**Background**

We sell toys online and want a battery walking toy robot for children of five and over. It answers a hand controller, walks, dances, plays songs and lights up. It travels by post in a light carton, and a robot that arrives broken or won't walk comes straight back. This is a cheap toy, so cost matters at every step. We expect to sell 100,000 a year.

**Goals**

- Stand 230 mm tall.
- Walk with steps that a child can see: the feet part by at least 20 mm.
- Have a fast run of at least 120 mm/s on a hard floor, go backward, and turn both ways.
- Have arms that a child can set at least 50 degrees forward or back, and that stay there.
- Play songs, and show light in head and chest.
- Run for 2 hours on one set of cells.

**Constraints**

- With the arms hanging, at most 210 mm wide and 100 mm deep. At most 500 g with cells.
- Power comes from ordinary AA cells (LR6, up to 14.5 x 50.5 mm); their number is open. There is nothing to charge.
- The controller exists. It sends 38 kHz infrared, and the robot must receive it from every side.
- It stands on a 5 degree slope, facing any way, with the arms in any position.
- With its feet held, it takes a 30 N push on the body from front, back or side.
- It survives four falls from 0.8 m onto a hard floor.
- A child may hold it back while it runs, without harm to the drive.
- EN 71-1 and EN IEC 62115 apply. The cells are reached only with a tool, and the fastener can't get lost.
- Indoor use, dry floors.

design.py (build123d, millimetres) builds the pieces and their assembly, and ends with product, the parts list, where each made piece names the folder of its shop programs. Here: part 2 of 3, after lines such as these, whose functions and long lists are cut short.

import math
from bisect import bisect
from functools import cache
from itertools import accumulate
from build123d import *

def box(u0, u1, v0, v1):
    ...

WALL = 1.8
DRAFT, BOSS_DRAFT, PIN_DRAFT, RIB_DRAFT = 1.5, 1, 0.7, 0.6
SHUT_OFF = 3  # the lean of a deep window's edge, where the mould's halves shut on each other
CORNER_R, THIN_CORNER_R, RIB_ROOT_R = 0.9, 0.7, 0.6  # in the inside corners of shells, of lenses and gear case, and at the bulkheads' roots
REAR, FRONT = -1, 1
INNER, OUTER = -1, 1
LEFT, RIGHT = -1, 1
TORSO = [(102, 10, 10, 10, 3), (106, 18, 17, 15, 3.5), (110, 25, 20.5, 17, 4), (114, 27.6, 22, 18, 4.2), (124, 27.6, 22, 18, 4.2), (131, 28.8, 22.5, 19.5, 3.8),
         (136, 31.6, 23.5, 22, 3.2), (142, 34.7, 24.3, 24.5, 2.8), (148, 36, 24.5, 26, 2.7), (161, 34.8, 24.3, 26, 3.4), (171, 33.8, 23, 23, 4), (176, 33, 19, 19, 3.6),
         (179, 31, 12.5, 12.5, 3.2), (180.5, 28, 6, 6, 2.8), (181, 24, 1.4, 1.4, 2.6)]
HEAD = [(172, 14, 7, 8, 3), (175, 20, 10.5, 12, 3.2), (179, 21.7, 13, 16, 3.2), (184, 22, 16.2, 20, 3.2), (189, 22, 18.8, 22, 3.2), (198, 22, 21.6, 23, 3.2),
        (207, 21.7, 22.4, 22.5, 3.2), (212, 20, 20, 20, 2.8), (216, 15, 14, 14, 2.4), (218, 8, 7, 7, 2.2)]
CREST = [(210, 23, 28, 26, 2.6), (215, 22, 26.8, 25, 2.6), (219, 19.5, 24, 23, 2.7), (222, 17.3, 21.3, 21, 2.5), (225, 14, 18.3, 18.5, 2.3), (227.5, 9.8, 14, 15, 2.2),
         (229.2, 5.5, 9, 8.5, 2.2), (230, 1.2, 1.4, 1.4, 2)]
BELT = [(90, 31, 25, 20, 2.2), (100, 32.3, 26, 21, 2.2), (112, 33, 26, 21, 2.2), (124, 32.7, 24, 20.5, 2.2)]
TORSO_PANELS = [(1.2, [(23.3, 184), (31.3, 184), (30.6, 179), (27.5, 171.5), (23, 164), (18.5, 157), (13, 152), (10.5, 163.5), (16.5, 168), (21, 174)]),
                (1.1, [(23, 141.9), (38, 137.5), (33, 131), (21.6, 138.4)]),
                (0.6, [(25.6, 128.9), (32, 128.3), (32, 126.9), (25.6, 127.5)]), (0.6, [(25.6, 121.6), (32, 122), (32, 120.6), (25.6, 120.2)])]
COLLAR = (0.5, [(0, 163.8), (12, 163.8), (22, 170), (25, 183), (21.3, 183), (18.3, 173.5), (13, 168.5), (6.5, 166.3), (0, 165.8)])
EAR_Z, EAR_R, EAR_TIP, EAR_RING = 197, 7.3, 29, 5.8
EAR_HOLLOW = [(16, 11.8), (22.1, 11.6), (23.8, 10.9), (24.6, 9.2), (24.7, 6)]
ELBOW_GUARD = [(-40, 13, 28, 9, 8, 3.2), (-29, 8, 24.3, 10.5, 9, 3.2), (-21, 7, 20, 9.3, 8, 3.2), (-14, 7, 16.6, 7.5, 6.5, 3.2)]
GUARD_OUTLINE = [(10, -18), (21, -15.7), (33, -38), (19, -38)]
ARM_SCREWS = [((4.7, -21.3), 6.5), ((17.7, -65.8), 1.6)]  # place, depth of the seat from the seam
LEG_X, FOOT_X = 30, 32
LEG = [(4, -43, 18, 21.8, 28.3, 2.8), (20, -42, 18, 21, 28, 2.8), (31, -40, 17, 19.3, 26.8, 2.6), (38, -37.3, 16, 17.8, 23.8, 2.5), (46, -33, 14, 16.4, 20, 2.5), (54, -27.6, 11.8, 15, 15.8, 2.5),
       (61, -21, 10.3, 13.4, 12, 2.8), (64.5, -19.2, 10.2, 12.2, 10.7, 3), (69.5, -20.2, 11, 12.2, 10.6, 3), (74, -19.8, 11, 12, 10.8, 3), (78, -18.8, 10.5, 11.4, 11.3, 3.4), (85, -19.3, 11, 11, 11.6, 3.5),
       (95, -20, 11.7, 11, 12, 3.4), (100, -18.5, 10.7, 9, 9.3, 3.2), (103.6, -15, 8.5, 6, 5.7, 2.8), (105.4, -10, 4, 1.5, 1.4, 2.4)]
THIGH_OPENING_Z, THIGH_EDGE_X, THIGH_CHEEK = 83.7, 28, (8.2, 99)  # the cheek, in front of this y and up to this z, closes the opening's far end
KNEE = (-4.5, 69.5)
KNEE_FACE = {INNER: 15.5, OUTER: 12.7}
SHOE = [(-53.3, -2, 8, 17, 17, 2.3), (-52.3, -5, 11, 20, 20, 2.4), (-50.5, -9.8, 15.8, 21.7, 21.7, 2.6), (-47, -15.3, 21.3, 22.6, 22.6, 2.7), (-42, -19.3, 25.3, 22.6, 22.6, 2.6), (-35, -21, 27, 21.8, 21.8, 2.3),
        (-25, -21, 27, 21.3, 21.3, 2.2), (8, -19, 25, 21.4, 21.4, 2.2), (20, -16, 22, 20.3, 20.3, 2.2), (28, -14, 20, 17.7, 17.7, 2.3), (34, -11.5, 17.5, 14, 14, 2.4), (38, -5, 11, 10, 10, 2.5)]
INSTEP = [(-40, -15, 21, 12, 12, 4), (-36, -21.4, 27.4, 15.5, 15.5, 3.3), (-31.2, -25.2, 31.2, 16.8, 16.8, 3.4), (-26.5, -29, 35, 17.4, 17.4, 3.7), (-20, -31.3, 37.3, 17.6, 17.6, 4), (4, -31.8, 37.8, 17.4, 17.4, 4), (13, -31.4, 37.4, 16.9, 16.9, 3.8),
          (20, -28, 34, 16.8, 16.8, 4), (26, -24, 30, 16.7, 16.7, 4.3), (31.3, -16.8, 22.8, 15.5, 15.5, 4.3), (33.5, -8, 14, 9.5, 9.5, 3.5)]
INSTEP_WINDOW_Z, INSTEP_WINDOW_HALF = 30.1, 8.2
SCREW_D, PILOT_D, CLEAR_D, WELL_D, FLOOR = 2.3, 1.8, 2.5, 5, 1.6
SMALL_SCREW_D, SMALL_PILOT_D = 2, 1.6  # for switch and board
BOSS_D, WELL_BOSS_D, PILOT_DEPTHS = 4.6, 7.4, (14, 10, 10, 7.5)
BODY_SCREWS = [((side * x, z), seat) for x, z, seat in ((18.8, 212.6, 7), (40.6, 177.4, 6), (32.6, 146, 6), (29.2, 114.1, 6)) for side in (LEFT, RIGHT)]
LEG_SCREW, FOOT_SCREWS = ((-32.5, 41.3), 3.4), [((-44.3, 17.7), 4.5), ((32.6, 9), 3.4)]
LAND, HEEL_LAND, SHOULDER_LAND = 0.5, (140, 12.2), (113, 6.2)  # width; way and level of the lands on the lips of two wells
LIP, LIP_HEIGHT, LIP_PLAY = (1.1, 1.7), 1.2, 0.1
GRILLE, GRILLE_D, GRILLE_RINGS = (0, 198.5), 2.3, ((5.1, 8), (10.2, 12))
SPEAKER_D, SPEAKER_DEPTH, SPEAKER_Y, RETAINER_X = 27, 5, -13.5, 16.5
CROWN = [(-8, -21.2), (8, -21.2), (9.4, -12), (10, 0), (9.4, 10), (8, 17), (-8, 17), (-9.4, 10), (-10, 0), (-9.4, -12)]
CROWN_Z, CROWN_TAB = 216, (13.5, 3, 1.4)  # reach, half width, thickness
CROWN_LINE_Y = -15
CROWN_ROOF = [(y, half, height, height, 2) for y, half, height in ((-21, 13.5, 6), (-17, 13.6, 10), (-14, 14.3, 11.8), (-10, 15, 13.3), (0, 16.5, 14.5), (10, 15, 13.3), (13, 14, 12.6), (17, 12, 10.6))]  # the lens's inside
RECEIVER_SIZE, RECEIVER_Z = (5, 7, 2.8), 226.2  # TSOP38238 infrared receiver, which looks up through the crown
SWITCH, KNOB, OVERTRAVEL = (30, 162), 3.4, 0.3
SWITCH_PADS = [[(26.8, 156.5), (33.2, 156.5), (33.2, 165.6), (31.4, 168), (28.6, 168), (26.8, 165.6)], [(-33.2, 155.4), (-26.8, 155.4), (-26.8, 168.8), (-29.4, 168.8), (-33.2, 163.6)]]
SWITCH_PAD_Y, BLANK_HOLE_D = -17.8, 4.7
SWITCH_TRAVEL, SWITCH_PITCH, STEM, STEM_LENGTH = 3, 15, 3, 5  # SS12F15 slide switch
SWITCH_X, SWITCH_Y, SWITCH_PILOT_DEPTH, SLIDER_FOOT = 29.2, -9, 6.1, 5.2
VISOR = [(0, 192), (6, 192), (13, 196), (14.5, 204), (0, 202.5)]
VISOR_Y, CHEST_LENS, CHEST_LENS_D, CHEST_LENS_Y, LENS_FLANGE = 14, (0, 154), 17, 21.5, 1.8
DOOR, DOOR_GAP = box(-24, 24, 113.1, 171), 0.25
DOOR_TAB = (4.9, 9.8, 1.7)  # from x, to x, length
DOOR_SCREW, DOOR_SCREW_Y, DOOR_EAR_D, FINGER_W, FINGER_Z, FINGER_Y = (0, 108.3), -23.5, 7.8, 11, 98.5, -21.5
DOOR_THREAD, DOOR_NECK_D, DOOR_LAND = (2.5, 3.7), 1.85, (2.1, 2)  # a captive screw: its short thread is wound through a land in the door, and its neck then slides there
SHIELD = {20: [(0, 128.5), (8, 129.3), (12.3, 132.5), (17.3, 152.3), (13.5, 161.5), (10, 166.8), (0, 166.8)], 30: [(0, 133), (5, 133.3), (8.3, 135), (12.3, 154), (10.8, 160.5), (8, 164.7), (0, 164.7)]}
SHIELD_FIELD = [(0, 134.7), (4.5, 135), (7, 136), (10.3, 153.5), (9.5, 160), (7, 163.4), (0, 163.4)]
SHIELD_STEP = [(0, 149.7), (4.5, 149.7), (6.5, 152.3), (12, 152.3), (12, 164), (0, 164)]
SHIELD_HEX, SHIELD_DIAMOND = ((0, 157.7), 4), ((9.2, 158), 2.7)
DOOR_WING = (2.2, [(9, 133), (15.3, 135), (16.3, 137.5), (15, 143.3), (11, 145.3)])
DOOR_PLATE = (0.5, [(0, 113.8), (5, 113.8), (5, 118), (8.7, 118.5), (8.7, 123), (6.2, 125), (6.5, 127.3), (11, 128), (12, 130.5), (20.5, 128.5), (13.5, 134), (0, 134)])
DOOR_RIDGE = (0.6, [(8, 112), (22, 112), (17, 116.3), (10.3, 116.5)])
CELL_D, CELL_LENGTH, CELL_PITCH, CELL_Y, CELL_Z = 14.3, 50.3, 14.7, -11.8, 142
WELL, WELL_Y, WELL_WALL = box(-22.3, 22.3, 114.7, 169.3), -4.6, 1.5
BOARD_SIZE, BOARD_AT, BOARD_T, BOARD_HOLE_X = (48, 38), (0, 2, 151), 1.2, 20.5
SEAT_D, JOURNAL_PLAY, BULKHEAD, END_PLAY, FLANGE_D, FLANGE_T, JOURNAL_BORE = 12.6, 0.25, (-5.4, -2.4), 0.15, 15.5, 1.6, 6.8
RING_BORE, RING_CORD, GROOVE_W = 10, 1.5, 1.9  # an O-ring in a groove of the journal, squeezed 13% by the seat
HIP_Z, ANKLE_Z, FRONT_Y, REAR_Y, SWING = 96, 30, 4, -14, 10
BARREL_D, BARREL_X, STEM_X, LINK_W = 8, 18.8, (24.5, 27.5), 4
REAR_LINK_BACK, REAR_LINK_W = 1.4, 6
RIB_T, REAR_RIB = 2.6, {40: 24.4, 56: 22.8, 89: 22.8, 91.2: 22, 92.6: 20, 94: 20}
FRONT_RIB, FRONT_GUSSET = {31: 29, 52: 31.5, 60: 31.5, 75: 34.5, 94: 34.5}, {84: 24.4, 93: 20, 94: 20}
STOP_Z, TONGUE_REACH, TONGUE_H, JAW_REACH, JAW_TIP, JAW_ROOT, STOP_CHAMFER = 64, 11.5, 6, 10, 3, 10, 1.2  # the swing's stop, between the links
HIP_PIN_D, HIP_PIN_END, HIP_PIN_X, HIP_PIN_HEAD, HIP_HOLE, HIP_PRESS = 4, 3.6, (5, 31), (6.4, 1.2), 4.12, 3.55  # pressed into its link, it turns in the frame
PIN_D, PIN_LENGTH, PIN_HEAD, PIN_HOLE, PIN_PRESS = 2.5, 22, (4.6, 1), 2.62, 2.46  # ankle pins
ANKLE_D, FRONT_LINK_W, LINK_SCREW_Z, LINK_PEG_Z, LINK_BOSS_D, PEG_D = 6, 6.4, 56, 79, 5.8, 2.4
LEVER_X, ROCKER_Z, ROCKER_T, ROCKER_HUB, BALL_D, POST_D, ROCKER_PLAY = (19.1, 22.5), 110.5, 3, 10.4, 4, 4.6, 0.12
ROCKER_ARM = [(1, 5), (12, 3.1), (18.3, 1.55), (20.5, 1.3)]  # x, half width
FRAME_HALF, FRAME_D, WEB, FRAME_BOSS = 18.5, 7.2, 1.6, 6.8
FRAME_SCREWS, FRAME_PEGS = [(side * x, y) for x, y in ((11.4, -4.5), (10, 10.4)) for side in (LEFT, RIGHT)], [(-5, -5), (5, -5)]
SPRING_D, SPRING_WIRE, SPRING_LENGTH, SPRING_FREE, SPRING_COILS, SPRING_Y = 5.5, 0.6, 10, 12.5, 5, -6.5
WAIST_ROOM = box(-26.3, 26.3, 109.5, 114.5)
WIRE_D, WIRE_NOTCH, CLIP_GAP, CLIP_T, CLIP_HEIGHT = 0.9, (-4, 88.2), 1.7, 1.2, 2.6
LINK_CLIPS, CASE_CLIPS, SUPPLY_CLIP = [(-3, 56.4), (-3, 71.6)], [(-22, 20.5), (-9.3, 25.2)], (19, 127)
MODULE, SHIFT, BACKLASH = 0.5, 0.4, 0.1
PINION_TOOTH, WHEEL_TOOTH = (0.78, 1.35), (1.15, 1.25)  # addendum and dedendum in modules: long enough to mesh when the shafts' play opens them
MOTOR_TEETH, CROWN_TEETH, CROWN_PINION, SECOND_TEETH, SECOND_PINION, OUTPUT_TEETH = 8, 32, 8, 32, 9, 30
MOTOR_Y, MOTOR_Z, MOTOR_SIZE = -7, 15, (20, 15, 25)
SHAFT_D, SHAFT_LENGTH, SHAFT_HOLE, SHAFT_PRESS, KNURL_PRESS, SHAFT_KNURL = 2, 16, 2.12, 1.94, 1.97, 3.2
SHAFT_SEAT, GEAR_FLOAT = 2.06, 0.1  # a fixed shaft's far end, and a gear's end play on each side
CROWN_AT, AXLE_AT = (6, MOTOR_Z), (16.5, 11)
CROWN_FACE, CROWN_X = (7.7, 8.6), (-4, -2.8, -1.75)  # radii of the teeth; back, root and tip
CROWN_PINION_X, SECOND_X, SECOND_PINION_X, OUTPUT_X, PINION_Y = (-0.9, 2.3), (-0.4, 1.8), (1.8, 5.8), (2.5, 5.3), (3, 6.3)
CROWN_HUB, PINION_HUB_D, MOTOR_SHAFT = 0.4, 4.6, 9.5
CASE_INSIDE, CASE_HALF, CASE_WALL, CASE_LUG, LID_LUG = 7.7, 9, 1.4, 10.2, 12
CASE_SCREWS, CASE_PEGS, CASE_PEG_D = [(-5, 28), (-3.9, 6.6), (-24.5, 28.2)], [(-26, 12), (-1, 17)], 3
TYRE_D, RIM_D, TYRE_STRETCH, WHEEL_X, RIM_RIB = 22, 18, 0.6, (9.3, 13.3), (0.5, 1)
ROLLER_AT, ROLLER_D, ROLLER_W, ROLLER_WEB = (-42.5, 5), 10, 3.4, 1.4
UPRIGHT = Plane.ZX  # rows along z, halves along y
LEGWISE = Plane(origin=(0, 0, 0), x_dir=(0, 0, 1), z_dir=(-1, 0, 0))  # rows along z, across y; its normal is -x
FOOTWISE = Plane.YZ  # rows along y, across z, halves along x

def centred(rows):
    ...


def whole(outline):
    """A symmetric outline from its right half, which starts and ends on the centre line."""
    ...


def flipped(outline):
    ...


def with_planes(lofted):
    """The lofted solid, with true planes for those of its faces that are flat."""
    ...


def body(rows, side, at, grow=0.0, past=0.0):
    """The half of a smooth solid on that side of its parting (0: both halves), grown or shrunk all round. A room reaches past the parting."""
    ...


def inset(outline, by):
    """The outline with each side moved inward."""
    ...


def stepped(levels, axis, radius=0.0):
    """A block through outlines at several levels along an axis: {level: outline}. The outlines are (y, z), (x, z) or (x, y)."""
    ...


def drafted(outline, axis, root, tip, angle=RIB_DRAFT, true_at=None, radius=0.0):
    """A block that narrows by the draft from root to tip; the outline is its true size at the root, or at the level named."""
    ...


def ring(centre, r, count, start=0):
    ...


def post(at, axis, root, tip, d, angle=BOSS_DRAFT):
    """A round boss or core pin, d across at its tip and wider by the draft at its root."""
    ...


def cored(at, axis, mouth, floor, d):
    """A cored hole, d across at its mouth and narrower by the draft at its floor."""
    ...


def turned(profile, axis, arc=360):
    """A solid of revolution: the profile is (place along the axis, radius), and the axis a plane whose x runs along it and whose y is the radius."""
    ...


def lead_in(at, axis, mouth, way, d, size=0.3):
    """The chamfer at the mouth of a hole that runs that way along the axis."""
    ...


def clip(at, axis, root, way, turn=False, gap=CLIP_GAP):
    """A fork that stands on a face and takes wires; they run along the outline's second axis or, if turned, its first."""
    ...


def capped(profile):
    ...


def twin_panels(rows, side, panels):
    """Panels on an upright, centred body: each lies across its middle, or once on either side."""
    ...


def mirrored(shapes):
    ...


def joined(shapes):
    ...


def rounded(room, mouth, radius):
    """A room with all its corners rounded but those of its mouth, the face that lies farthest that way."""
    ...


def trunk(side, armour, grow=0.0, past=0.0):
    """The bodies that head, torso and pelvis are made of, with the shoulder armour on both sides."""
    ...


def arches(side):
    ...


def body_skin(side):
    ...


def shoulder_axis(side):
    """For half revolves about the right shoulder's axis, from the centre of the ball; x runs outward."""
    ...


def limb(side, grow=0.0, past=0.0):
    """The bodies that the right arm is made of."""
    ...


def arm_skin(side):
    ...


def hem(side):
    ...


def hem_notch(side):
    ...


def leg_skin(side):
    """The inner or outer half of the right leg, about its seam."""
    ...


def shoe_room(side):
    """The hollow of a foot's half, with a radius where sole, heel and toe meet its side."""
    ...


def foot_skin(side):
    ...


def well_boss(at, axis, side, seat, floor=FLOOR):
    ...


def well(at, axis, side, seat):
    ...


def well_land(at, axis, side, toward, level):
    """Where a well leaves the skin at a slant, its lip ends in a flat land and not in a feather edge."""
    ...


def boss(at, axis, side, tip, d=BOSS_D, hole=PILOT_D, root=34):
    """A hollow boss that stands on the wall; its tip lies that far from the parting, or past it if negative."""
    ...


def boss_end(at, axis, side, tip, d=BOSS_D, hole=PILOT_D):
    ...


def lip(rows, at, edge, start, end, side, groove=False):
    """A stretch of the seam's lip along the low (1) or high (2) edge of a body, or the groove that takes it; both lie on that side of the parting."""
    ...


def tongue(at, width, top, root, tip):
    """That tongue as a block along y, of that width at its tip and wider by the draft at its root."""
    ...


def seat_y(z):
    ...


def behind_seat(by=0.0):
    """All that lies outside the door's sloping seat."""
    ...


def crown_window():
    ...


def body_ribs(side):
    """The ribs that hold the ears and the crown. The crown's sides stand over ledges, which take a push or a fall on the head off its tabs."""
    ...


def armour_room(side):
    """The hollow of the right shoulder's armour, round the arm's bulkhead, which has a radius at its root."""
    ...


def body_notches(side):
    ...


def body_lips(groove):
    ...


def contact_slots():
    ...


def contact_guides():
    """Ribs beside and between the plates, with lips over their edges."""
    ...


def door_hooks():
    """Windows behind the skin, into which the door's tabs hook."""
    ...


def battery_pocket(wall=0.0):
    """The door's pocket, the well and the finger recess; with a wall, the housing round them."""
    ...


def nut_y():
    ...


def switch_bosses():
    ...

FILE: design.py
def slider_way(x, size):
    """The outline in which a square of that size slides, with room past both ends of the switch's travel."""
    half, reach = size / 2 + 0.2, (size + SWITCH_TRAVEL) / 2 + OVERTRAVEL
    return box(x - half, x + half, SWITCH[1] - reach, SWITCH[1] + reach)


def switch_rooms():
    """For the switch's upper ear, and for the slider's foot."""
    return [drafted(box(SWITCH_X - 3, SWITCH_X + 3, SWITCH[1] + 3, SWITCH[1] + SWITCH_PITCH / 2 + 2.5), "y", 1, SWITCH_Y, true_at=SWITCH_Y),
            drafted(slider_way(SWITCH_X, SLIDER_FOOT), "y", SWITCH_Y + 1, SWITCH_PAD_Y + 1.5, true_at=SWITCH_PAD_Y + 1.5)]


def blank_hole():
    return (-SWITCH[0], SWITCH[1] - 0.5)


def board_holes():
    return [(side * BOARD_HOLE_X, BOARD_AT[2]) for side in (LEFT, RIGHT)]


def grille_holes():
    return [post(at, "y", -24, SPEAKER_Y - 2, GRILLE_D, 0) for at in (GRILLE, *(p for r, count in GRILLE_RINGS for p in ring(GRILLE, r, count)))]


def body_room(side):
    """The hollow of a body shell; the waist opens fully into the belt."""
    return joined([*trunk(side, armour_room(side), -WALL, 1), body(centred(BELT), side, UPRIGHT, -WALL - 0.3, 1) & drafted(WAIST_ROOM, "y", -3 * side, 14 * side)])


def rear_holes():
    """Switch slot, the contacts' slots, the door's hooks and its screw."""
    return [drafted(slider_way(SWITCH[0], KNOB), "y", SWITCH_PAD_Y + 2, -20, true_at=SWITCH_PAD_Y), *contact_slots(), *door_hooks(),
            post(DOOR_SCREW, "y", -18, nut_y() + 1, 2.8, 0)]


@cache
def make_rear_shell():
    side, back = REAR, WELL_Y + WELL_WALL
    with BuildPart() as room:
        add(body_room(side))
        add([*body_ribs(side), *(well_boss(at, "y", side, seat, seat + 2) for at, seat in BODY_SCREWS), battery_pocket(WELL_WALL)], mode=Mode.SUBTRACT)
        add([post(GRILLE, "y", -26, SPEAKER_Y + 1.2, SPEAKER_D + 2.4) - post(GRILLE, "y", SPEAKER_Y + 2, -27, SPEAKER_D - 2.2),
             *(boss((way * RETAINER_X, GRILLE[1]), "y", side, -RETAINER_Y) for way in (LEFT, RIGHT)),
             *(post(at, "y", -34, SWITCH_Y, 4.2) for at in switch_bosses()), post(blank_hole(), "y", -22, SWITCH_PAD_Y + 4.5, BLANK_HOLE_D + 2.4),
             *(drafted(inset(pad, -1.2), "y", -24, SWITCH_PAD_Y + 1.5, true_at=SWITCH_PAD_Y) for pad in SWITCH_PADS), post(DOOR_SCREW, "y", nut_y() - 0.5, nut_y() + 2.4, 8.4)], mode=Mode.SUBTRACT)
    with BuildPart() as shell:
        add(body_skin(side))
        add([drafted(pad, "y", -12, SWITCH_PAD_Y, true_at=SWITCH_PAD_Y, radius=1.5) for pad in SWITCH_PADS])
        add(room.part, mode=Mode.SUBTRACT)
        add([*body_lips(False), *(post(at, "y", back - 0.5, BOARD_AT[1], BOSS_D) for at in board_holes())])
        add([*arches(side), crown_window(), *body_notches(side), *(well(at, "y", side, seat) for at, seat in BODY_SCREWS), battery_pocket(),
             *mirrored([well_land(BODY_SCREWS[3][0], "y", side, *SHOULDER_LAND)]),
             *(drafted(pad, "y", -26, SWITCH_PAD_Y, true_at=SWITCH_PAD_Y, radius=1.5) for pad in SWITCH_PADS)], mode=Mode.SUBTRACT)
        add([*grille_holes(), *rear_holes(), post(GRILLE, "y", SPEAKER_Y + 2, SPEAKER_Y, SPEAKER_D + 0.3, 0), *switch_rooms(), post(blank_hole(), "y", -20, SWITCH_PAD_Y + 3, BLANK_HOLE_D),
             *(cored(at, "y", SWITCH_Y + 1, SWITCH_Y - SWITCH_PILOT_DEPTH, SMALL_PILOT_D + 0.06) for at in switch_bosses()),
             *(cored(at, "y", BOARD_AT[1] + 1, back, SMALL_PILOT_D + 0.06) for at in board_holes()), drafted(ring(DOOR_SCREW, 4.95 / math.sqrt(3), 6), "y", nut_y() + 3, nut_y(), 0)], mode=Mode.SUBTRACT)
        add(mirrored([drafted(box(CELL_PITCH / 2 - 0.6, CELL_PITCH / 2 + 0.6, CELL_Z - 20, CELL_Z + 20), "y", WELL_Y + 0.3, WELL_Y - 2.6)]))
        add([*contact_guides(), *clip(SUPPLY_CLIP, "y", back, 1, gap=WIRE_D)])
    return shell.part


def visor_window():
    return drafted(whole(VISOR), "y", VISOR_Y - 1, 27, 1, true_at=VISOR_Y)


def chest_window():
    return post(CHEST_LENS, "y", CHEST_LENS_Y - 1, 30, CHEST_LENS_D, 1)


@cache
def make_front_shell():
    side = FRONT
    with BuildPart() as room:
        add(body_room(side))
        add([*body_ribs(side), *(post(at, "y", 34, -2, BOSS_D) for at, _ in BODY_SCREWS), drafted(inset(whole(VISOR), -LENS_FLANGE), "y", 26, VISOR_Y, true_at=VISOR_Y),
             post(CHEST_LENS, "y", 27, CHEST_LENS_Y, CHEST_LENS_D + 2 * LENS_FLANGE)], mode=Mode.SUBTRACT)
    with BuildPart() as shell:
        add(body_skin(side))
        add(post(CHEST_LENS, "y", 24.8, 27.3, CHEST_LENS_D + 2.4, 25))
        add(room.part, mode=Mode.SUBTRACT)
        add([*arches(side), crown_window(), *body_notches(side), *body_lips(True), visor_window(), chest_window(),
             *(cored(at, "y", -1, depth, PILOT_D + 0.06) for (at, _), depth in zip(BODY_SCREWS, sorted(PILOT_DEPTHS * 2, reverse=True)))], mode=Mode.SUBTRACT)
    return shell.part


def door_hollow(wall):
    return joined([body(centred(TORSO), REAR, UPRIGHT, -wall) & drafted(inset(DOOR, wall * 0.8), "y", -12, -30, true_at=-18),
                   stepped({-depth + wall * (depth > 25): inset(whole(outline), wall) for depth, outline in SHIELD.items()}, "y")])


def door_screw_hole():
    """The land with its lead-in, and behind it the room into which the screw's thread draws back."""
    (d, length), wide = DOOR_LAND, DOOR_THREAD[0] / 2 + 0.15
    return turned(capped([(0, d / 2 + 0.25), (0.25, d / 2), (length, d / 2), (length, wide), (11, wide + 0.1)]), Plane((DOOR_SCREW[0], DOOR_SCREW_Y, DOOR_SCREW[1]), x_dir=(0, 1, 0), z_dir=(0, 0, 1)))


@cache
def make_battery_door():
    torso, top, face = centred(TORSO), DOOR[2][1], -max(SHIELD)
    with BuildPart() as door:
        add(body(torso, REAR, UPRIGHT))
        add(twin_panels(TORSO, REAR, [*TORSO_PANELS[:2], COLLAR, DOOR_PLATE, DOOR_WING, DOOR_RIDGE]))
        add(drafted(DOOR, "y", -12, -34, true_at=-18, radius=1), mode=Mode.INTERSECT)
        add([stepped({-depth: whole(outline) for depth, outline in SHIELD.items()}, "y"), tongue(DOOR_SCREW, DOOR_EAR_D - 0.3, DOOR[0][1] + 1.2, -12, DOOR_SCREW_Y - 1.4),
             *mirrored([drafted(box(*DOOR_TAB[:2], top - 1, top + DOOR_TAB[2]), "y", -15, seat_y(top) - 1.4, 0)])])
        add(behind_seat(), mode=Mode.INTERSECT)
        add([door_hollow(WALL), drafted(whole(SHIELD_FIELD), "y", face + 0.7, face - 1, -30) - drafted(whole(SHIELD_STEP), "y", face + 1, face + 0.3, 30),
             post(DOOR_SCREW, "y", -27, DOOR_SCREW_Y, 5.3, 0), door_screw_hole()], mode=Mode.SUBTRACT)
        add([drafted(ring(*SHIELD_HEX, 6), "y", face + 0.8, face - 0.3, 25), *mirrored([drafted(ring(*SHIELD_DIAMOND, 4), "y", face + 1.6, face - 0.3, 10)])])
    return door.part


def crown_hollow(wall):
    roof = body(centred(CROWN_ROOF), 1, Plane((0, 0, CROWN_Z - 2), x_dir=(0, 1, 0), z_dir=(0, 0, 1)))
    return rounded(roof & drafted(inset(CROWN, wall), "z", CROWN_Z - 1, 232, true_at=CROWN_Z), (0, 0, -1), THIN_CORNER_R)


def receiver_cradle():
    """Two ribs under the crown's roof, with ledges for the receiver's face and a stop for its end."""
    half, end, thick = RECEIVER_SIZE[0] / 2 + 0.05, RECEIVER_SIZE[1] / 2 + 0.05, RECEIVER_SIZE[2]
    rib = drafted(box(half - 0.5, half + 1.1, -end - 1.1, end), "z", 231, RECEIVER_Z - thick, true_at=RECEIVER_Z)
    return mirrored([rib - drafted(box(0, half, -end, end + 1), "z", RECEIVER_Z - thick - 1, RECEIVER_Z, true_at=RECEIVER_Z)])


@cache
def make_crown_lens():
    reach, half, thick = CROWN_TAB
    with BuildPart() as lens:
        add(body(centred(CREST), 0, UPRIGHT, 0.1) & drafted(CROWN, "z", CROWN_Z + 0.15, 232))
        add(drafted(box(-12, 12, CROWN_LINE_Y - 0.25, CROWN_LINE_Y + 0.25), "z", 232, 222, true_at=224) - body(centred(CREST), 0, UPRIGHT, -0.2), mode=Mode.SUBTRACT)
        add(drafted(box(-reach, reach, -half, half), "z", CROWN_Z + 0.15, CROWN_Z + thick, 0))
        add(crown_hollow(1.5).cut(*receiver_cradle()), mode=Mode.SUBTRACT)
    return lens.part


def visor_hollow(wall):
    return rounded(body(centred(HEAD), FRONT, UPRIGHT, -wall) & drafted(inset(whole(VISOR), wall), "y", VISOR_Y - 2, 27, 1, true_at=VISOR_Y), (0, -1, 0), THIN_CORNER_R)


@cache
def make_visor():
    with BuildPart() as lens:
        add(body(centred(HEAD), FRONT, UPRIGHT, -0.2) & drafted(inset(whole(VISOR), 0.12), "y", VISOR_Y - 0.5, 27, 1, true_at=VISOR_Y))
        add(drafted(inset(whole(VISOR), 0.2 - LENS_FLANGE), "y", VISOR_Y - 1.3, VISOR_Y, 0))
        add(visor_hollow(1.5), mode=Mode.SUBTRACT)
    return lens.part


def domed_cap(r, height, rise, flange, wall=1.3):
    """A hollow button that stands on z = 0 with its flange below."""
    lean = height * math.tan(math.radians(1))
    with BuildPart() as cap:
        with BuildSketch(Plane.XZ):
            with BuildLine():
                outside = Polyline((r - lean, height), (r, 0), (r + flange, 0), (r + flange, -wall), (r - wall, -wall), (r - wall - lean - 0.05, height - 0.6))
                for (x, z), top in (((r - lean, height), height + rise), ((r - wall - lean - 0.05, height - 0.6), height + rise - wall)):
                    TangentArc((0, top), (x, z), tangent=(1, 0))
                Line((0, height + rise), (0, height + rise - wall))
            make_face()
        revolve(axis=Axis.Z)
    return cap.part


@cache
def make_chest_lens():
    return domed_cap(CHEST_LENS_D / 2, 5.3, 2, LENS_FLANGE - 0.2)


EAR_FLANGE_X = EAR_HOLLOW[-2][0] - 0.3


@cache
def make_ear():
    height = 2.6
    rise = EAR_TIP - EAR_FLANGE_X - height
    with BuildPart() as ear:
        add(domed_cap(EAR_R, height, rise, 1.3))
        with Locations((0, 0, height + rise * (1 - (EAR_RING / EAR_R) ** 2) + 0.3)):
            Torus(EAR_RING, 0.5, mode=Mode.SUBTRACT)
    return ear.part


# ---------------------------------------------------------------- arms


def journal(side, bore=False):
    """Half of the hub, grooved journal and flange, or of the room in them; the faces are coned for draft, and chamfered to take the bulkhead between them."""
    r, rim, flange, hub = (SEAT_D - JOURNAL_PLAY) / 2, FLANGE_D / 2, BULKHEAD[0] - END_PLAY, BULKHEAD[1] + END_PLAY
    if bore:
        return turned(capped([(flange - 0.05, 0.8), (flange + 0.05, JOURNAL_BORE / 2), (2, JOURNAL_BORE / 2)]), shoulder_axis(side).offset(-0.3), 180)
    start, end = ((sum(BULKHEAD) + way * GROOVE_W) / 2 for way in (-1, 1))
    groove = [(start - 0.03, r), (start + 0.03, RING_BORE / 2), (end - 0.03, RING_BORE / 2), (end + 0.03, r)]
    return turned(capped([(flange - FLANGE_T - 0.15, 0.8), (flange - FLANGE_T + 0.15, rim), (flange - 0.45, rim), (flange - 0.03, rim - 0.5), (flange + 0.02, r), *groove,
                          (hub - 0.04, r), (hub + 0.03, rim + 0.2), (hub + 0.45, rim + 0.7), (-0.6, rim + 0.7)]), shoulder_axis(side), 180)


def collar(at, seat):
    """A ring with a lead-in behind a screw's well, which centres the other half's boss."""
    inner, outer, axis = BOSS_D / 2 + LIP_PLAY, WELL_BOSS_D / 2 - 0.1, Plane((at[0], FLOOR - seat, at[1]), x_dir=(0, 1, 0), z_dir=(0, 0, 1))
    return turned([(-0.2, inner), (LIP_HEIGHT - 0.3, inner), (LIP_HEIGHT, inner + 0.3), (LIP_HEIGHT, outer), (-0.2, outer)], axis)


@cache
def arm_half(side):
    """The rear or front half of the right arm, about the centre of its ball."""
    with BuildPart() as room:
        guard = inset([(3, -19.5), *GUARD_OUTLINE[1:3], (3, GUARD_OUTLINE[3][1])], WALL)
        add(joined([*limb(side, -WALL, 1), journal(side, True), body(ELBOW_GUARD, side, UPRIGHT, -WALL, 1) & drafted(guard, "y", -2 * side, 20 * side, 3)]))
        add([well_boss(at, "y", side, seat) if side == REAR else boss(at, "y", side, FLOOR - seat) for at, seat in ARM_SCREWS], mode=Mode.SUBTRACT)
    with BuildPart() as shell:
        add(arm_skin(side))
        add(journal(side))
        add(room.part, mode=Mode.SUBTRACT)
        if side == REAR:
            add([collar(at, seat) for at, seat in ARM_SCREWS])
            add([well(at, "y", side, seat) for at, seat in ARM_SCREWS], mode=Mode.SUBTRACT)
        else:
            add([boss_end(at, "y", side, FLOOR - seat) for at, seat in ARM_SCREWS if seat > FLOOR])
    return shell.part


def left_hand(part):
    with BuildPart() as left:
        add(part)
        mirror(about=Plane.YZ, mode=Mode.REPLACE)
    return left.part


def make_right_arm_rear():
    return arm_half(REAR)


def make_right_arm_front():
    return arm_half(FRONT)


def make_left_arm_rear():
    return left_hand(arm_half(REAR))


def make_left_arm_front():
    return left_hand(arm_half(FRONT))


# ---------------------------------------------------------------- legs


def thigh_opening():
    return drafted(box(-40, THIGH_CHEEK[0], THIGH_OPENING_Z, 120), "x", 4, -24, SHUT_OFF, true_at=-5)


def above_cheek():
    """The cheek's top falls away from the seam by the draft."""
    return drafted(box(-10, 30, THIGH_CHEEK[1], 120), "x", -24, 4, true_at=0)


def knee_hollow(side, wall):
    return post(KNEE, "x", 7 * side, (KNEE_FACE[side] - 0.5 - wall) * side, 11.6 - 2 * wall, 12)


def link_screw():
    return (FRONT_Y, LINK_SCREW_Z), LEG_X - STEM_X[0] + FLOOR


def link_face(z):
    """The x at which the front link's boss at that height meets the outer shell."""
    return FRONT_RIB[min(level for level in FRONT_RIB if level > z)] + 0.2


def leg_lips(groove):
    return [lip(LEG, LEGWISE, 1, 47, THIGH_OPENING_Z - 1.5, INNER, groove), lip(LEG, LEGWISE, 2, 46, THIGH_OPENING_Z - 1.5, INNER, groove)]

@cache
def leg_half(side):
    """The inner or outer half of the right leg, about its seam. The halves clamp the front link between their bosses."""
    peg, screw, (calf, seat) = (FRONT_Y, LINK_PEG_Z), link_screw()[0], LEG_SCREW
    peg_face, screw_face = (STEM_X[0] - LEG_X if side == INNER else link_face(z) - LEG_X for z in (LINK_PEG_Z, LINK_SCREW_Z))
    with BuildPart() as room:
        add([body(LEG, side, LEGWISE, -WALL, 1), knee_hollow(side, WALL)])
        add([post(peg, "x", 20 * side, peg_face, 3.8), post(peg, "x", peg_face, peg_face - 2.8 * side, PEG_D - 0.1, PIN_DRAFT)], mode=Mode.SUBTRACT)
        if side == INNER:
            add([well_boss(calf, "x", side, seat, seat + 2), well_boss(screw, "x", side, link_screw()[1])], mode=Mode.SUBTRACT)
        else:
            add([boss(screw, "x", side, screw_face), post(calf, "x", 20, -2, BOSS_D)], mode=Mode.SUBTRACT)
    with BuildPart() as shell:
        add(leg_skin(side))
        add(room.part, mode=Mode.SUBTRACT)
        add([hem(side), hem_notch(side)], mode=Mode.SUBTRACT)
        if side == INNER:
            add([thigh_opening(), above_cheek(), *leg_lips(True), well(calf, "x", side, seat), well(screw, "x", side, link_screw()[1])], mode=Mode.SUBTRACT)
        else:
            seam = shell.faces().filter_by(Plane.YZ).filter_by_position(Axis.X, -0.01, 0.01).sort_by(SortBy.AREA)[-1]
            extrude((seam & drafted(box(-30, 0, THIGH_OPENING_Z + 0.2, 102.5), "x", -1, 1, 0)).face(), LEG_X - THIGH_EDGE_X, (-1, 0, 0))
            add(leg_lips(False))
            add(cored(calf, "x", -1, 5.4, PILOT_D + 0.06), mode=Mode.SUBTRACT)
    return shell.part


def make_right_leg_inner():
    return leg_half(INNER)


def make_right_leg_outer():
    return leg_half(OUTER)


def make_left_leg_inner():
    return left_hand(leg_half(INNER))


def make_left_leg_outer():
    return left_hand(leg_half(OUTER))


# ---------------------------------------------------------------- feet


def foot_windows(side):
    """Openings for the links, the drive wheels and the heel roller."""
    cut = lambda outline, reach, angle=SHUT_OFF: drafted(outline, "x", -3 * side, reach * side, angle, true_at=reach * side)
    return [cut(box(REAR_Y - 5, FRONT_Y + 5, 29, 44), 12.6), cut(box(-34, REAR_Y, INSTEP_WINDOW_Z, 43), INSTEP_WINDOW_HALF),
            cut(box(AXLE_AT[0] - 9, AXLE_AT[0] + 9, -3, 4.5), WHEEL_X[1] + 0.6), cut(box(ROLLER_AT[0] - 5.3, ROLLER_AT[0] + 5.3, -3, 3.6), ROLLER_W / 2 + 0.9, 1)]


def shaft_hole(at, mouth, pressed):
    """A fixed shaft's hole, with its lead-in: the shaft is pressed onto the floor of one, and its far end enters the other."""
    side, d = math.copysign(1, mouth), KNURL_PRESS if pressed else SHAFT_SEAT
    return [post(at, "x", mouth - 0.1 * side, side * (SHAFT_LENGTH / 2 + 0.15 * (not pressed)), d, 0), lead_in(at, "x", mouth, side, d)]


def foot_lips(groove):
    return [lip(SHOE, FOOTWISE, 2, -42, -37.5, INNER, groove), lip(INSTEP, FOOTWISE, 2, 11, 26, INNER, groove)]


@cache
def foot_half(side):
    """The inner or outer half of the right foot, about its seam. The roller's shaft is pressed into the outer half."""
    roller = side * (ROLLER_W / 2 + 0.8)
    with BuildPart() as room:
        add(shoe_room(side))
        add([*(well_boss(at, "x", side, seat, seat + 2) if side == INNER else boss(at, "x", side, -2) for at, seat in FOOT_SCREWS),
             *(boss(at, "x", side, CASE_HALF + 0.05, 5.4, CASE_PEG_D + 0.12) for at in CASE_PEGS), post(ROLLER_AT, "x", 25 * side, roller, 4.3)], mode=Mode.SUBTRACT)
        if side == OUTER:
            (y, z), _ = FOOT_SCREWS[1]
            add(drafted(box(y + 1.4, y + 5, z - 1.2, z + 1.2), "x", 20, -2, true_at=0), mode=Mode.SUBTRACT)
    with BuildPart() as shell:
        add(foot_skin(side))
        add(room.part, mode=Mode.SUBTRACT)
        add([*foot_windows(side), *shaft_hole(ROLLER_AT, roller, side == OUTER)], mode=Mode.SUBTRACT)
        if side == INNER:
            add([*foot_lips(True), *(well(at, "x", side, seat) for at, seat in FOOT_SCREWS), well_land(FOOT_SCREWS[0][0], "x", side, *HEEL_LAND)], mode=Mode.SUBTRACT)
        else:
            add(foot_lips(False))
    return shell.part


def make_right_foot_inner():
    return foot_half(INNER)


def make_right_foot_outer():
    return foot_half(OUTER)


def make_left_foot_inner():
    return left_hand(foot_half(INNER))


def make_left_foot_outer():
    return left_hand(foot_half(OUTER))


# ---------------------------------------------------------------- links, hip frame and rocker

LINK_LENGTH = HIP_Z - ANKLE_Z
LEVER_MIDDLE = sum(LEVER_X) / 2
FRAME_TOP = HIP_Z + WEB
SPRING_Z = FRAME_TOP + SPRING_D / 2 + 0.05
FORK_W = BALL_D + ROCKER_PLAY
ROCKER_SWING = math.degrees(math.asin(((ROCKER_Z - HIP_Z) * math.tan(math.radians(SWING))) / LEVER_MIDDLE))
BALL_DRIFT = (LEVER_MIDDLE * (1 - math.cos(math.radians(ROCKER_SWING))), (ROCKER_Z - HIP_Z) * (1 / math.cos(math.radians(SWING)) - 1))  # inward and upward in its fork, at full swing


def barrel(z, x0, x1, d, straight=0.0):
    """A boss along x that is widest, at d, at the stem's inner face and for a straight length inward of it."""
    slope, a, b = math.tan(math.radians(BOSS_DRAFT)), STEM_X[0] - straight, STEM_X[0]
    profile = {x0: d / 2 - slope * (a - x0), a: d / 2, b: d / 2, x1: d / 2 - slope * (x1 - b)}
    return turned(capped(list(profile.items())), Plane((0, 0, z), x_dir=(1, 0, 0), z_dir=(0, 0, 1)))


def ankle_barrel():
    return barrel(-LINK_LENGTH, STEM_X[0], FOOT_X + CASE_INSIDE - 0.2, ANKLE_D)


def link_holes(way, front):
    """Holes for the pins and, in a front link, for the leg shell's screw and pegs. They are cored from both ends: the inner (-1) or outer (1) halves."""
    holes = [post((0, 0), "x", STEM_X[0] + 11 * way, STEM_X[0], HIP_PRESS, 0), post((0, -LINK_LENGTH), "x", FOOT_X + 8 * way, FOOT_X, PIN_HOLE, 0)]
    holes += [post((0, z - HIP_Z), "x", STEM_X[1] + 8 * way, STEM_X[1], CLEAR_D, RIB_DRAFT) for z in (LINK_SCREW_Z, LINK_PEG_Z) if front]
    holes += [post((0, 0), "x", STEM_X[0] + 11, HIP_PIN_X[1] - 0.3, HIP_PIN_D, PIN_DRAFT)] * (front and way == OUTER)
    return holes + [lead_in((0, 0), "x", BARREL_X, 1, HIP_PRESS, 0.2), lead_in((0, -LINK_LENGTH), "x", STEM_X[0], 1, PIN_HOLE)] * (way == INNER)


def link_rib(reach, y, root):
    """A rib that stands on a face of the stem."""
    heights, way = [z - HIP_Z for z in reach], math.copysign(1, reach[max(reach)] - root)
    side_view = [(root - way, heights[0]), *zip(reach.values(), heights), (root - way, heights[-1])]
    return drafted(side_view, "y", -5, 5, 0) & drafted(box(y - RIB_T / 2, y + RIB_T / 2, -LINK_LENGTH, 0), "x", root - way * 0.2, root + way * 8, true_at=root)


@cache
def rear_link():
    """The right leg's rear link, about its hip pin. Its tongue moves between the front link's jaws, and ends the swing on them."""
    middle, end, front = STOP_Z - HIP_Z, LINK_W - REAR_LINK_BACK, REAR_LINK_W - REAR_LINK_BACK
    flank = [(front, TONGUE_H / 2 + STOP_CHAMFER), (front + STOP_CHAMFER, TONGUE_H / 2), (TONGUE_REACH, TONGUE_H / 2)]
    tongue_ = [(y, middle + way * z) for way in (-1, 1) for y, z in flank[::-way]]
    with BuildPart() as link:
        add(drafted([(-REAR_LINK_BACK, -LINK_LENGTH), (end, -LINK_LENGTH), *tongue_, (end, -0.5), (-REAR_LINK_BACK, -0.5)], "x", *STEM_X))
        add([ankle_barrel(), barrel(0, BARREL_X, STEM_X[1], BARREL_D), link_rib(REAR_RIB, 1.1, STEM_X[0])])
        add([*link_holes(INNER, False), *link_holes(OUTER, False)], mode=Mode.SUBTRACT)
    return link.part


@cache
def front_link():
    """The right leg's front link, about its hip pin: a deep rib, two jaws at the knee with forks for the wires, and a lever with a fork for the rocker."""
    top, fork, middle, half = ROCKER_Z - HIP_Z + 2.4, ROCKER_Z - HIP_Z - 1.8, STOP_Z - HIP_Z, FRONT_LINK_W / 2
    gap = TONGUE_H / 2 + (FRONT_Y - REAR_Y) * math.sin(math.radians(SWING))
    jaw = [(half, gap + JAW_ROOT), (JAW_REACH, gap + JAW_TIP), (JAW_REACH, gap), (half + STOP_CHAMFER, gap), (half, gap - STOP_CHAMFER)]
    jaws = [(-y, middle + way * z) for way in (1, -1) for y, z in jaw[::way]]
    lever = [(half, 0.5), (3.7, 3.5), (5, fork - 1), (4.3, top), (FORK_W / 2 + 0.4, top), (FORK_W / 2, top - 0.8), (FORK_W / 2, fork), (1.2, fork - 0.9)]
    with BuildPart() as link:
        add(drafted([(-LINK_W / 2, -LINK_LENGTH), (LINK_W / 2, -LINK_LENGTH), (half, middle - gap - JAW_ROOT), (half, -0.5), (-half, -0.5), *jaws], "x", *STEM_X))
        add([ankle_barrel(), barrel(0, BARREL_X, link_face(LINK_PEG_Z), BARREL_D - 0.4, STEM_X[0] - LEVER_X[1])])
        add([link_rib(FRONT_RIB, 0, STEM_X[1]), link_rib(FRONT_GUSSET, 0, STEM_X[0])])
        add([post((0, z - HIP_Z), "x", STEM_X[1] - 0.5, link_face(z), LINK_BOSS_D, RIB_DRAFT) for z in (LINK_SCREW_Z, LINK_PEG_Z)])
        add([drafted([*lever, *flipped(lever)], "x", LEVER_X[1], LEVER_X[0]), *(prong for y, z in LINK_CLIPS for prong in clip((y - FRONT_Y, z - HIP_Z), "x", STEM_X[1], 1))])
        add([*link_holes(INNER, True), *link_holes(OUTER, True)], mode=Mode.SUBTRACT)
    return link.part


def make_right_rear_link():
    return rear_link()


def make_right_front_link():
    return front_link()


def make_left_rear_link():
    return left_hand(rear_link())


def make_left_front_link():
    return left_hand(front_link())


def about_hips(profile, way, past=0.0):
    """Half revolves about both hip axes, above (1) or below (-1) the frame's parting; the profile is the right half."""
    return [turned(capped([*flipped(profile), *profile]), Plane((0, y, HIP_Z - way * past), x_dir=(1, 0, 0), z_dir=(0, 0, way)), 180) for y in (REAR_Y, FRONT_Y)]


def hip_bearings(way):
    """The pins' seats, with a pocket between them that keeps their heads."""
    head, r, face = HIP_PIN_HEAD[0] / 2 + 0.2, HIP_HOLE / 2, HIP_PIN_X[0] + 0.1
    return about_hips([(face - 0.05, head), (face, r + 0.2), (face + 0.2, r), (FRAME_HALF - 0.3, r), (FRAME_HALF + 0.2, r + 0.5)], way)


def frame_half(way):
    """What the hip frame and its cap share: two half tubes, the web with its ears, cheeks that fill the pelvis's slots, and ribs that stop against its walls."""
    half, bulge, face = FRAME_D / 2, HIP_PIN_HEAD[0] / 2 + 1.6, HIP_PIN_X[0] + 1.6
    rising = lambda outline, height, radius=0.0: drafted(outline, "z", HIP_Z, HIP_Z + way * height, radius=radius)
    x, y = FRAME_SCREWS[-1]
    return [*about_hips([(face, bulge), (face + 0.1, half), (FRAME_HALF - 0.05, half), (FRAME_HALF, 0.8)], way), rising(box(-FRAME_HALF + 0.5, FRAME_HALF - 0.5, REAR_Y, FRONT_Y), WEB),
            *mirrored([rising(box(x - 2.9, x + 2.9, FRONT_Y, y + 2.9), WEB, 2), rising(box(16.4, FRAME_HALF - 0.1, REAR_Y, FRONT_Y), half - 0.05), rising(box(15, 16.5, -8.5, 2), half + 1.5)])]


def frame_holes(d):
    return [post(at, "z", HIP_Z - WEB - 0.2, HIP_Z + WEB + 0.2, d, 0) for at in FRAME_SCREWS]


@cache
def make_hip_frame():
    under, seat, trough = ROCKER_Z - ROCKER_T / 2, SPRING_LENGTH / 2, SPRING_D / 2 + 0.15
    with BuildPart() as frame:
        add(frame_half(1))
        add(drafted(box(-seat - 1.8, seat + 1.8, REAR_Y + 2, SPRING_Y + trough + 1.3), "z", HIP_Z + 0.5, SPRING_Z + SPRING_D / 2))
        add([post((0, FRONT_Y), "z", HIP_Z + 0.5, under, POST_D + WALL), post((0, FRONT_Y), "z", under, ROCKER_Z + ROCKER_T / 2 + 0.2, POST_D - 0.06, RIB_DRAFT),
             drafted(box(-0.7, 0.7, SPRING_Y + trough + 0.7, FRONT_Y + 4.5), "z", HIP_Z + 0.5, under - 1, true_at=SPRING_Z)])
        # A fork behind the door's nut keeps it in its pocket
        add(drafted(box(-3.3, 3.3, REAR_Y + 2.2, REAR_Y + 4.4), "z", SPRING_Z, DOOR_SCREW[1] + 1.2, true_at=SPRING_Z + SPRING_D / 2))
        add(drafted(box(-1.6, 1.6, REAR_Y, REAR_Y + 5), "z", DOOR_SCREW[1] + 2, DOOR_SCREW[1] - 1.6), mode=Mode.SUBTRACT)
        add([drafted(box(-seat, seat, SPRING_Y - trough, SPRING_Y + trough), "z", 108, FRAME_TOP, true_at=FRAME_TOP), drafted(box(-seat - 3, seat + 3, SPRING_Y - 1.8, SPRING_Y + 1.8), "z", 108, FRAME_TOP, true_at=FRAME_TOP),
             cored((0, FRONT_Y), "z", ROCKER_Z + ROCKER_T, HIP_Z + 6, PILOT_D + 0.06), *hip_bearings(1), *frame_holes(CLEAR_D)], mode=Mode.SUBTRACT)
        add([shape for at in FRAME_PEGS for shape in (post(at, "z", HIP_Z, HIP_Z - WEB, PEG_D, 0), post(at, "z", HIP_Z - WEB, HIP_Z - WEB - 0.5, PEG_D - 1, 45))])
    return frame.part


def cap_holes():
    return [*(post(at, "z", HIP_Z + 1, HIP_Z - WEB - 0.2, PEG_D + 0.1, 0) for at in FRAME_PEGS), *(cored(at, "z", HIP_Z + 1, HIP_Z - FRAME_BOSS - 0.2, PILOT_D + 0.06) for at in FRAME_SCREWS)]


@cache
def make_hip_cap():
    """It closes the hip pins' seats from below; forks at its ends hold the motor wires in line with the pelvis's slots."""
    y, z = WIRE_NOTCH
    with BuildPart() as cap:
        add(frame_half(-1))
        add([post(at, "z", HIP_Z - 0.5, HIP_Z - FRAME_BOSS, BOSS_D) for at in FRAME_SCREWS])
        add(mirrored([drafted(box(15.1, 16.4, y - 2.3, y + 2.3), "z", HIP_Z - 3, z - 1.2) - drafted(box(14, 17, y - CLIP_GAP / 2, y + CLIP_GAP / 2), "z", z - 2, z + 0.8, true_at=z)]))
        add([*hip_bearings(-1), *cap_holes()], mode=Mode.SUBTRACT)
    return cap.part


@cache
def make_rocker():
    """A stiff beam between the legs' forks: one leg goes back as the other goes forward, and the body stays over the feet."""
    tail, seat, low = SPRING_Y - FRONT_Y, SPRING_LENGTH / 2, FRAME_TOP + 0.4 - ROCKER_Z
    arm = [*((x, -half) for x, half in ROCKER_ARM), *reversed(ROCKER_ARM)]
    with BuildPart() as rocker:
        with BuildSketch():
            Polygon(*arm, *flipped(arm), align=None)
            Circle(ROCKER_HUB / 2)
            Polygon((-3, 0), (-seat - 2.3, tail + 1.2), (-seat - 2.3, tail - 1.2), (seat + 2.3, tail - 1.2), (seat + 2.3, tail + 1.2), (3, 0), align=None)
            Circle((POST_D + ROCKER_PLAY) / 2, mode=Mode.SUBTRACT)
        extrude(amount=ROCKER_T / 2, both=True)
        with Locations((-LEVER_MIDDLE, 0, 0), (LEVER_MIDDLE, 0, 0)):
            Sphere(BALL_D / 2, rotation=(0, 90, 0))
        add(drafted(box(-seat - 2, seat + 2, tail - 0.8, tail + 0.8), "z", 0, low, true_at=low))
        add([drafted(box(-seat, seat, tail - 3, tail + 3), "z", low - 1, SPRING_Z + SPRING_D / 2 + 0.2 - ROCKER_Z, true_at=SPRING_Z + SPRING_D / 2 + 0.2 - ROCKER_Z),
             lead_in((0, 0), "z", -ROCKER_T / 2, 1, POST_D + ROCKER_PLAY)], mode=Mode.SUBTRACT)
    return rocker.part


@cache
def make_centring_spring():
    with BuildPart() as spring:
        with BuildSketch():
            Circle(SPRING_D / 2)
            Circle(SPRING_D / 2 - SPRING_WIRE, mode=Mode.SUBTRACT)
        extrude(amount=SPRING_LENGTH)
    return spring.part


def revolved(profile):
    """A round piece from its outline (radius, z)."""
    with BuildPart() as piece:
        with BuildSketch(Plane.XZ):
            Polygon(*profile, align=None)
        revolve(axis=Axis.Z)
    return piece.part


def pin_profile(shank, head):
    """The outline of a pointed pin under its head: the shank is (diameter, z) from its tip up."""
    (tip, end), (d, _), (across, height) = shank[0], shank[-1], head
    return [(0, end), (tip / 2 - 0.3, end), (tip / 2, end + 0.4), *((size / 2, z) for size, z in shank[1:]), (d / 2 + 0.1, 0), (across / 2, 0), (across / 2, height - 0.3), (across / 2 - 0.3, height), (0, height)]


HIP_STEP = HIP_PIN_X[0] - BARREL_X  # the shoulder on which a hip pin stops in its link
HIP_PIN_PROFILE = pin_profile([(HIP_PIN_END, HIP_PIN_X[0] - HIP_PIN_X[1]), (HIP_PIN_END, HIP_STEP - 0.2), (HIP_PIN_D, HIP_STEP + 0.05), (HIP_PIN_D, -0.1)], HIP_PIN_HEAD)
PIN_PROFILE = pin_profile([(PIN_D, -PIN_LENGTH), (PIN_D, -0.1)], PIN_HEAD)
AXLE_PROFILE, SHAFT_PROFILE = ([(0, -end), (SHAFT_D / 2 - 0.25, -end), (SHAFT_D / 2, 0.4 - end), (SHAFT_D / 2, end - 0.4), (SHAFT_D / 2 - 0.25, end), (0, end)] for end in (WHEEL_X[1], SHAFT_LENGTH / 2))


@cache
def make_hip_pin():
    return revolved(HIP_PIN_PROFILE)


@cache
def make_ankle_pin():
    return revolved(PIN_PROFILE)


@cache
def make_axle():
    return revolved(AXLE_PROFILE)


@cache
def make_shaft():
    return revolved(SHAFT_PROFILE)


# ---------------------------------------------------------------- gears

PRESSURE = math.radians(20)


def centre_distance(pinion, wheel):
    return MODULE * (pinion + wheel) / 2


def second_at():
    """The second shaft lies at its centre distance from both crown gear and axle, above them."""
    a, b, span = centre_distance(CROWN_PINION, SECOND_TEETH), centre_distance(SECOND_PINION, OUTPUT_TEETH), math.dist(CROWN_AT, AXLE_AT)
    angle = math.atan2(AXLE_AT[1] - CROWN_AT[1], AXLE_AT[0] - CROWN_AT[0]) + math.acos((a * a + span * span - b * b) / (2 * a * span))
    return CROWN_AT[0] + a * math.cos(angle), CROWN_AT[1] + a * math.sin(angle)


SECOND_AT = second_at()


def meshed(driver_at, driver_teeth, driver_angle, at, teeth):
    """The angle at which a wheel's first tooth stands, to mesh with its pinion."""
    line = math.degrees(math.atan2(at[1] - driver_at[1], at[0] - driver_at[0]))
    return line + 180 + 180 / teeth - (driver_angle - line) * driver_teeth / teeth


def half_tooth(teeth, shift, r):
    """Half the angle that an involute tooth spans at a radius."""
    involute = lambda a: math.tan(a) - a
    pitch = MODULE * teeth / 2
    thick = MODULE * (math.pi / 2 + 2 * shift * math.tan(PRESSURE)) - BACKLASH / 2
    return thick / (2 * pitch) + involute(PRESSURE) - involute(math.acos(min(pitch * math.cos(PRESSURE) / r, 1)))


def spur(teeth, z0, z1):
    """Involute teeth, the first on +x; pinions are shifted out and their wheels in."""
    shift, (addendum, dedendum) = (SHIFT, PINION_TOOTH) if teeth < 12 else (-SHIFT, WHEEL_TOOTH)
    pitch = MODULE * teeth / 2
    root, tip = pitch + MODULE * (shift - dedendum), pitch + MODULE * (shift + addendum)
    start, edges = max(root, pitch * math.cos(PRESSURE)), []
    for k in range(teeth):
        point = lambda r, way, k=k: Vector(r, 0, z0).rotate(Axis.Z, 360 * k / teeth + way * math.degrees(half_tooth(teeth, shift, r)))
        radii = (start, (start + tip) / 2, tip)
        edges += [Edge.make_three_point_arc(*(point(r, way) for r in radii)) for way in (-1, 1)]
        edges += [Edge.make_line(point(tip, -1), point(tip, 1)), Edge.make_line(point(root, 1), point(root, -1, k + 1))]
        edges += [Edge.make_line(point(root, way), point(start, way)) for way in (-1, 1) if start > root]
    return Solid.extrude(Face(Wire(edges)), (0, 0, z1 - z0))


def bore(z0, z1, d):
    """A shaft's hole, with a lead-in at each end."""
    return revolved([(0, z0), (d / 2 + 0.15, z0), (d / 2, z0 + 0.3), (d / 2, z1 - 0.3), (d / 2 + 0.15, z1), (0, z1)])


def crown_tooth():
    """At each radius a crown tooth is the rack that suits the motor's pinion there."""
    _, root, tip = CROWN_X
    levels = {}
    for r in CROWN_FACE:
        rolling = r * MOTOR_TEETH / CROWN_TEETH
        slope = math.tan(math.acos(MODULE * MOTOR_TEETH / 2 * math.cos(PRESSURE) / rolling))
        half = math.pi * r / CROWN_TEETH - rolling * half_tooth(MOTOR_TEETH, SHIFT, rolling) - BACKLASH * 0.6
        low, high = (half - slope * (z + rolling) for z in (root - 0.05, tip))
        levels[r] = [(-low, root - 0.05), (low, root - 0.05), (high, tip), (-high, tip)]
    return stepped(levels, "x")


@cache
def make_motor_pinion():
    """A plain hub takes the press on the shaft's knurled end; the thin rim under the teeth slips on unstrained."""
    start, hub = PINION_Y
    with BuildPart() as gear:
        add([spur(MOTOR_TEETH, start, hub), post((0, 0), "z", hub, MOTOR_SHAFT, PINION_HUB_D - 0.1)])
        add([bore(start, MOTOR_SHAFT, KNURL_PRESS), post((0, 0), "z", start, hub + 0.3, SHAFT_D + 0.02, 0)], mode=Mode.SUBTRACT)
    return gear.part


@cache
def make_crown_gear():
    back, root, _ = CROWN_X
    with BuildPart() as gear:
        add(revolved([(0, back - CROWN_HUB), (2, back - CROWN_HUB), (2, back), (CROWN_FACE[1] + 0.1, back), (CROWN_FACE[1] + 0.1, root), (2.7, root), (2.7, CROWN_PINION_X[0]), (0, CROWN_PINION_X[0])]))
        add([crown_tooth().rotate(Axis.Z, 360 * (k + 0.5) / CROWN_TEETH) for k in range(CROWN_TEETH)])
        add(spur(CROWN_PINION, *CROWN_PINION_X))
        add(bore(back - CROWN_HUB, CROWN_PINION_X[1], SHAFT_HOLE), mode=Mode.SUBTRACT)
    return gear.part


@cache
def make_second_gear():
    with BuildPart() as gear:
        add([spur(SECOND_TEETH, *SECOND_X), spur(SECOND_PINION, *SECOND_PINION_X)])
        add(bore(SECOND_X[0], SECOND_PINION_X[1], SHAFT_HOLE), mode=Mode.SUBTRACT)
    return gear.part


@cache
def make_output_gear():
    with BuildPart() as gear:
        add(spur(OUTPUT_TEETH, *OUTPUT_X))
        add(bore(*OUTPUT_X, SHAFT_PRESS), mode=Mode.SUBTRACT)
    return gear.part


WHEEL_W = WHEEL_X[1] - WHEEL_X[0]
TREAD, WHEEL_WEB = (0.4, WHEEL_W), 1.3
TREAD_MIDDLE = sum(TREAD) / 2


def rim_rib(r, play=0.0):
    """The outline of the rib round a rim, or of its groove in the tyre."""
    height, half = RIM_RIB[0], RIM_RIB[1] / 2 + play
    return [(r, TREAD_MIDDLE - half - 0.2), (r + height, TREAD_MIDDLE - half), (r + height, TREAD_MIDDLE + half), (r, TREAD_MIDDLE + half + 0.2)]


@cache
def make_wheel():
    """Hub, web and rim, with a rib that keeps the tyre from creeping off either way."""
    r, (back, w) = RIM_D / 2, TREAD
    with BuildPart() as wheel:
        add(revolved([(0, 0), (2.3, 0), (2.3, back), (r, back), *rim_rib(r), (r, w - 0.3), (r - 0.3, w), (r - 1.3, w), (r - 1.35, back + WHEEL_WEB), (2.35, back + WHEEL_WEB), (2.3, w), (0, w)]))
        add(bore(0, w, KNURL_PRESS), mode=Mode.SUBTRACT)
    return wheel.part


@cache
def make_tyre():
    r, inside, (back, w) = TYRE_D / 2, (RIM_D - TYRE_STRETCH) / 2, TREAD
    return revolved([(inside, back), (r - 0.4, back), (r, back + 0.4), (r, w - 0.4), (r - 0.4, w), (inside, w), *reversed(rim_rib(inside, 0.05))])


@cache
def make_heel_roller():
    r, half = ROLLER_D / 2, ROLLER_W / 2
    flank = [(r, half - 0.5), (r - 0.5, half), (r - 1.2, half), (r - 1.3, ROLLER_WEB / 2), (2.1, ROLLER_WEB / 2), (2, half + 0.5), (0, half + 0.5)]
    with BuildPart() as roller:
        add(revolved([*flank, *((x, -z) for x, z in reversed(flank))]))
        add(bore(-half - 0.5, half + 0.5, SHAFT_HOLE), mode=Mode.SUBTRACT)
    return roller.part


# ---------------------------------------------------------------- gear case

MOTOR_REAR = MOTOR_Y - MOTOR_SIZE[2]
MOTOR_BAY = box(MOTOR_REAR - 0.1, MOTOR_Y + 0.1, MOTOR_Z - MOTOR_SIZE[0] / 2 - 0.1, MOTOR_Z + MOTOR_SIZE[0] / 2 + 0.1)
(_, BAY_FLOOR), (BAY_FRONT, BAY_ROOF) = MOTOR_BAY[::2]
GEAR_BAY = [(BAY_FRONT + CASE_WALL, BAY_FLOOR), (10.4, BAY_FLOOR), (13, 2.8), (20, 2.8), (24.8, 7.6), (24.8, 16), (23, 24.3), (18, 29.3), (10.7, 29.3), (6.5, BAY_ROOF), (BAY_FRONT + CASE_WALL, BAY_ROOF)]
CASE_RIM = inset([MOTOR_BAY[0], *GEAR_BAY[1:-1], MOTOR_BAY[3]], -CASE_WALL)
CASE_CHEEK = [(-28.5, 24), (9, 24), (9, 30), (6, 33.3), (-17, 33.3), (-26.5, 30.7)]


ANKLE_PINS = [(y, ANKLE_Z) for y in (REAR_Y, FRONT_Y)]


def link_room(side):
    """The room between the cheeks, above the motor: its floor has the draft, and its open ends lean as shut-offs."""
    def outline(depth):
        low, lean = BAY_ROOF + CASE_WALL - 0.3 + depth * math.tan(math.radians(RIB_DRAFT)), (CASE_INSIDE - depth) * math.tan(math.radians(SHUT_OFF))
        return [(-31 - lean, low), (6, low), (9.9 + lean, low + 3.9 + lean), (9.9 + lean, 36 + lean), (-31 - lean, 36 + lean)]

    return rounded(with_planes(stepped({depth * side: outline(depth) for depth in (-1, CASE_INSIDE)}, "x")), (-side, 0, 0), THIN_CORNER_R)
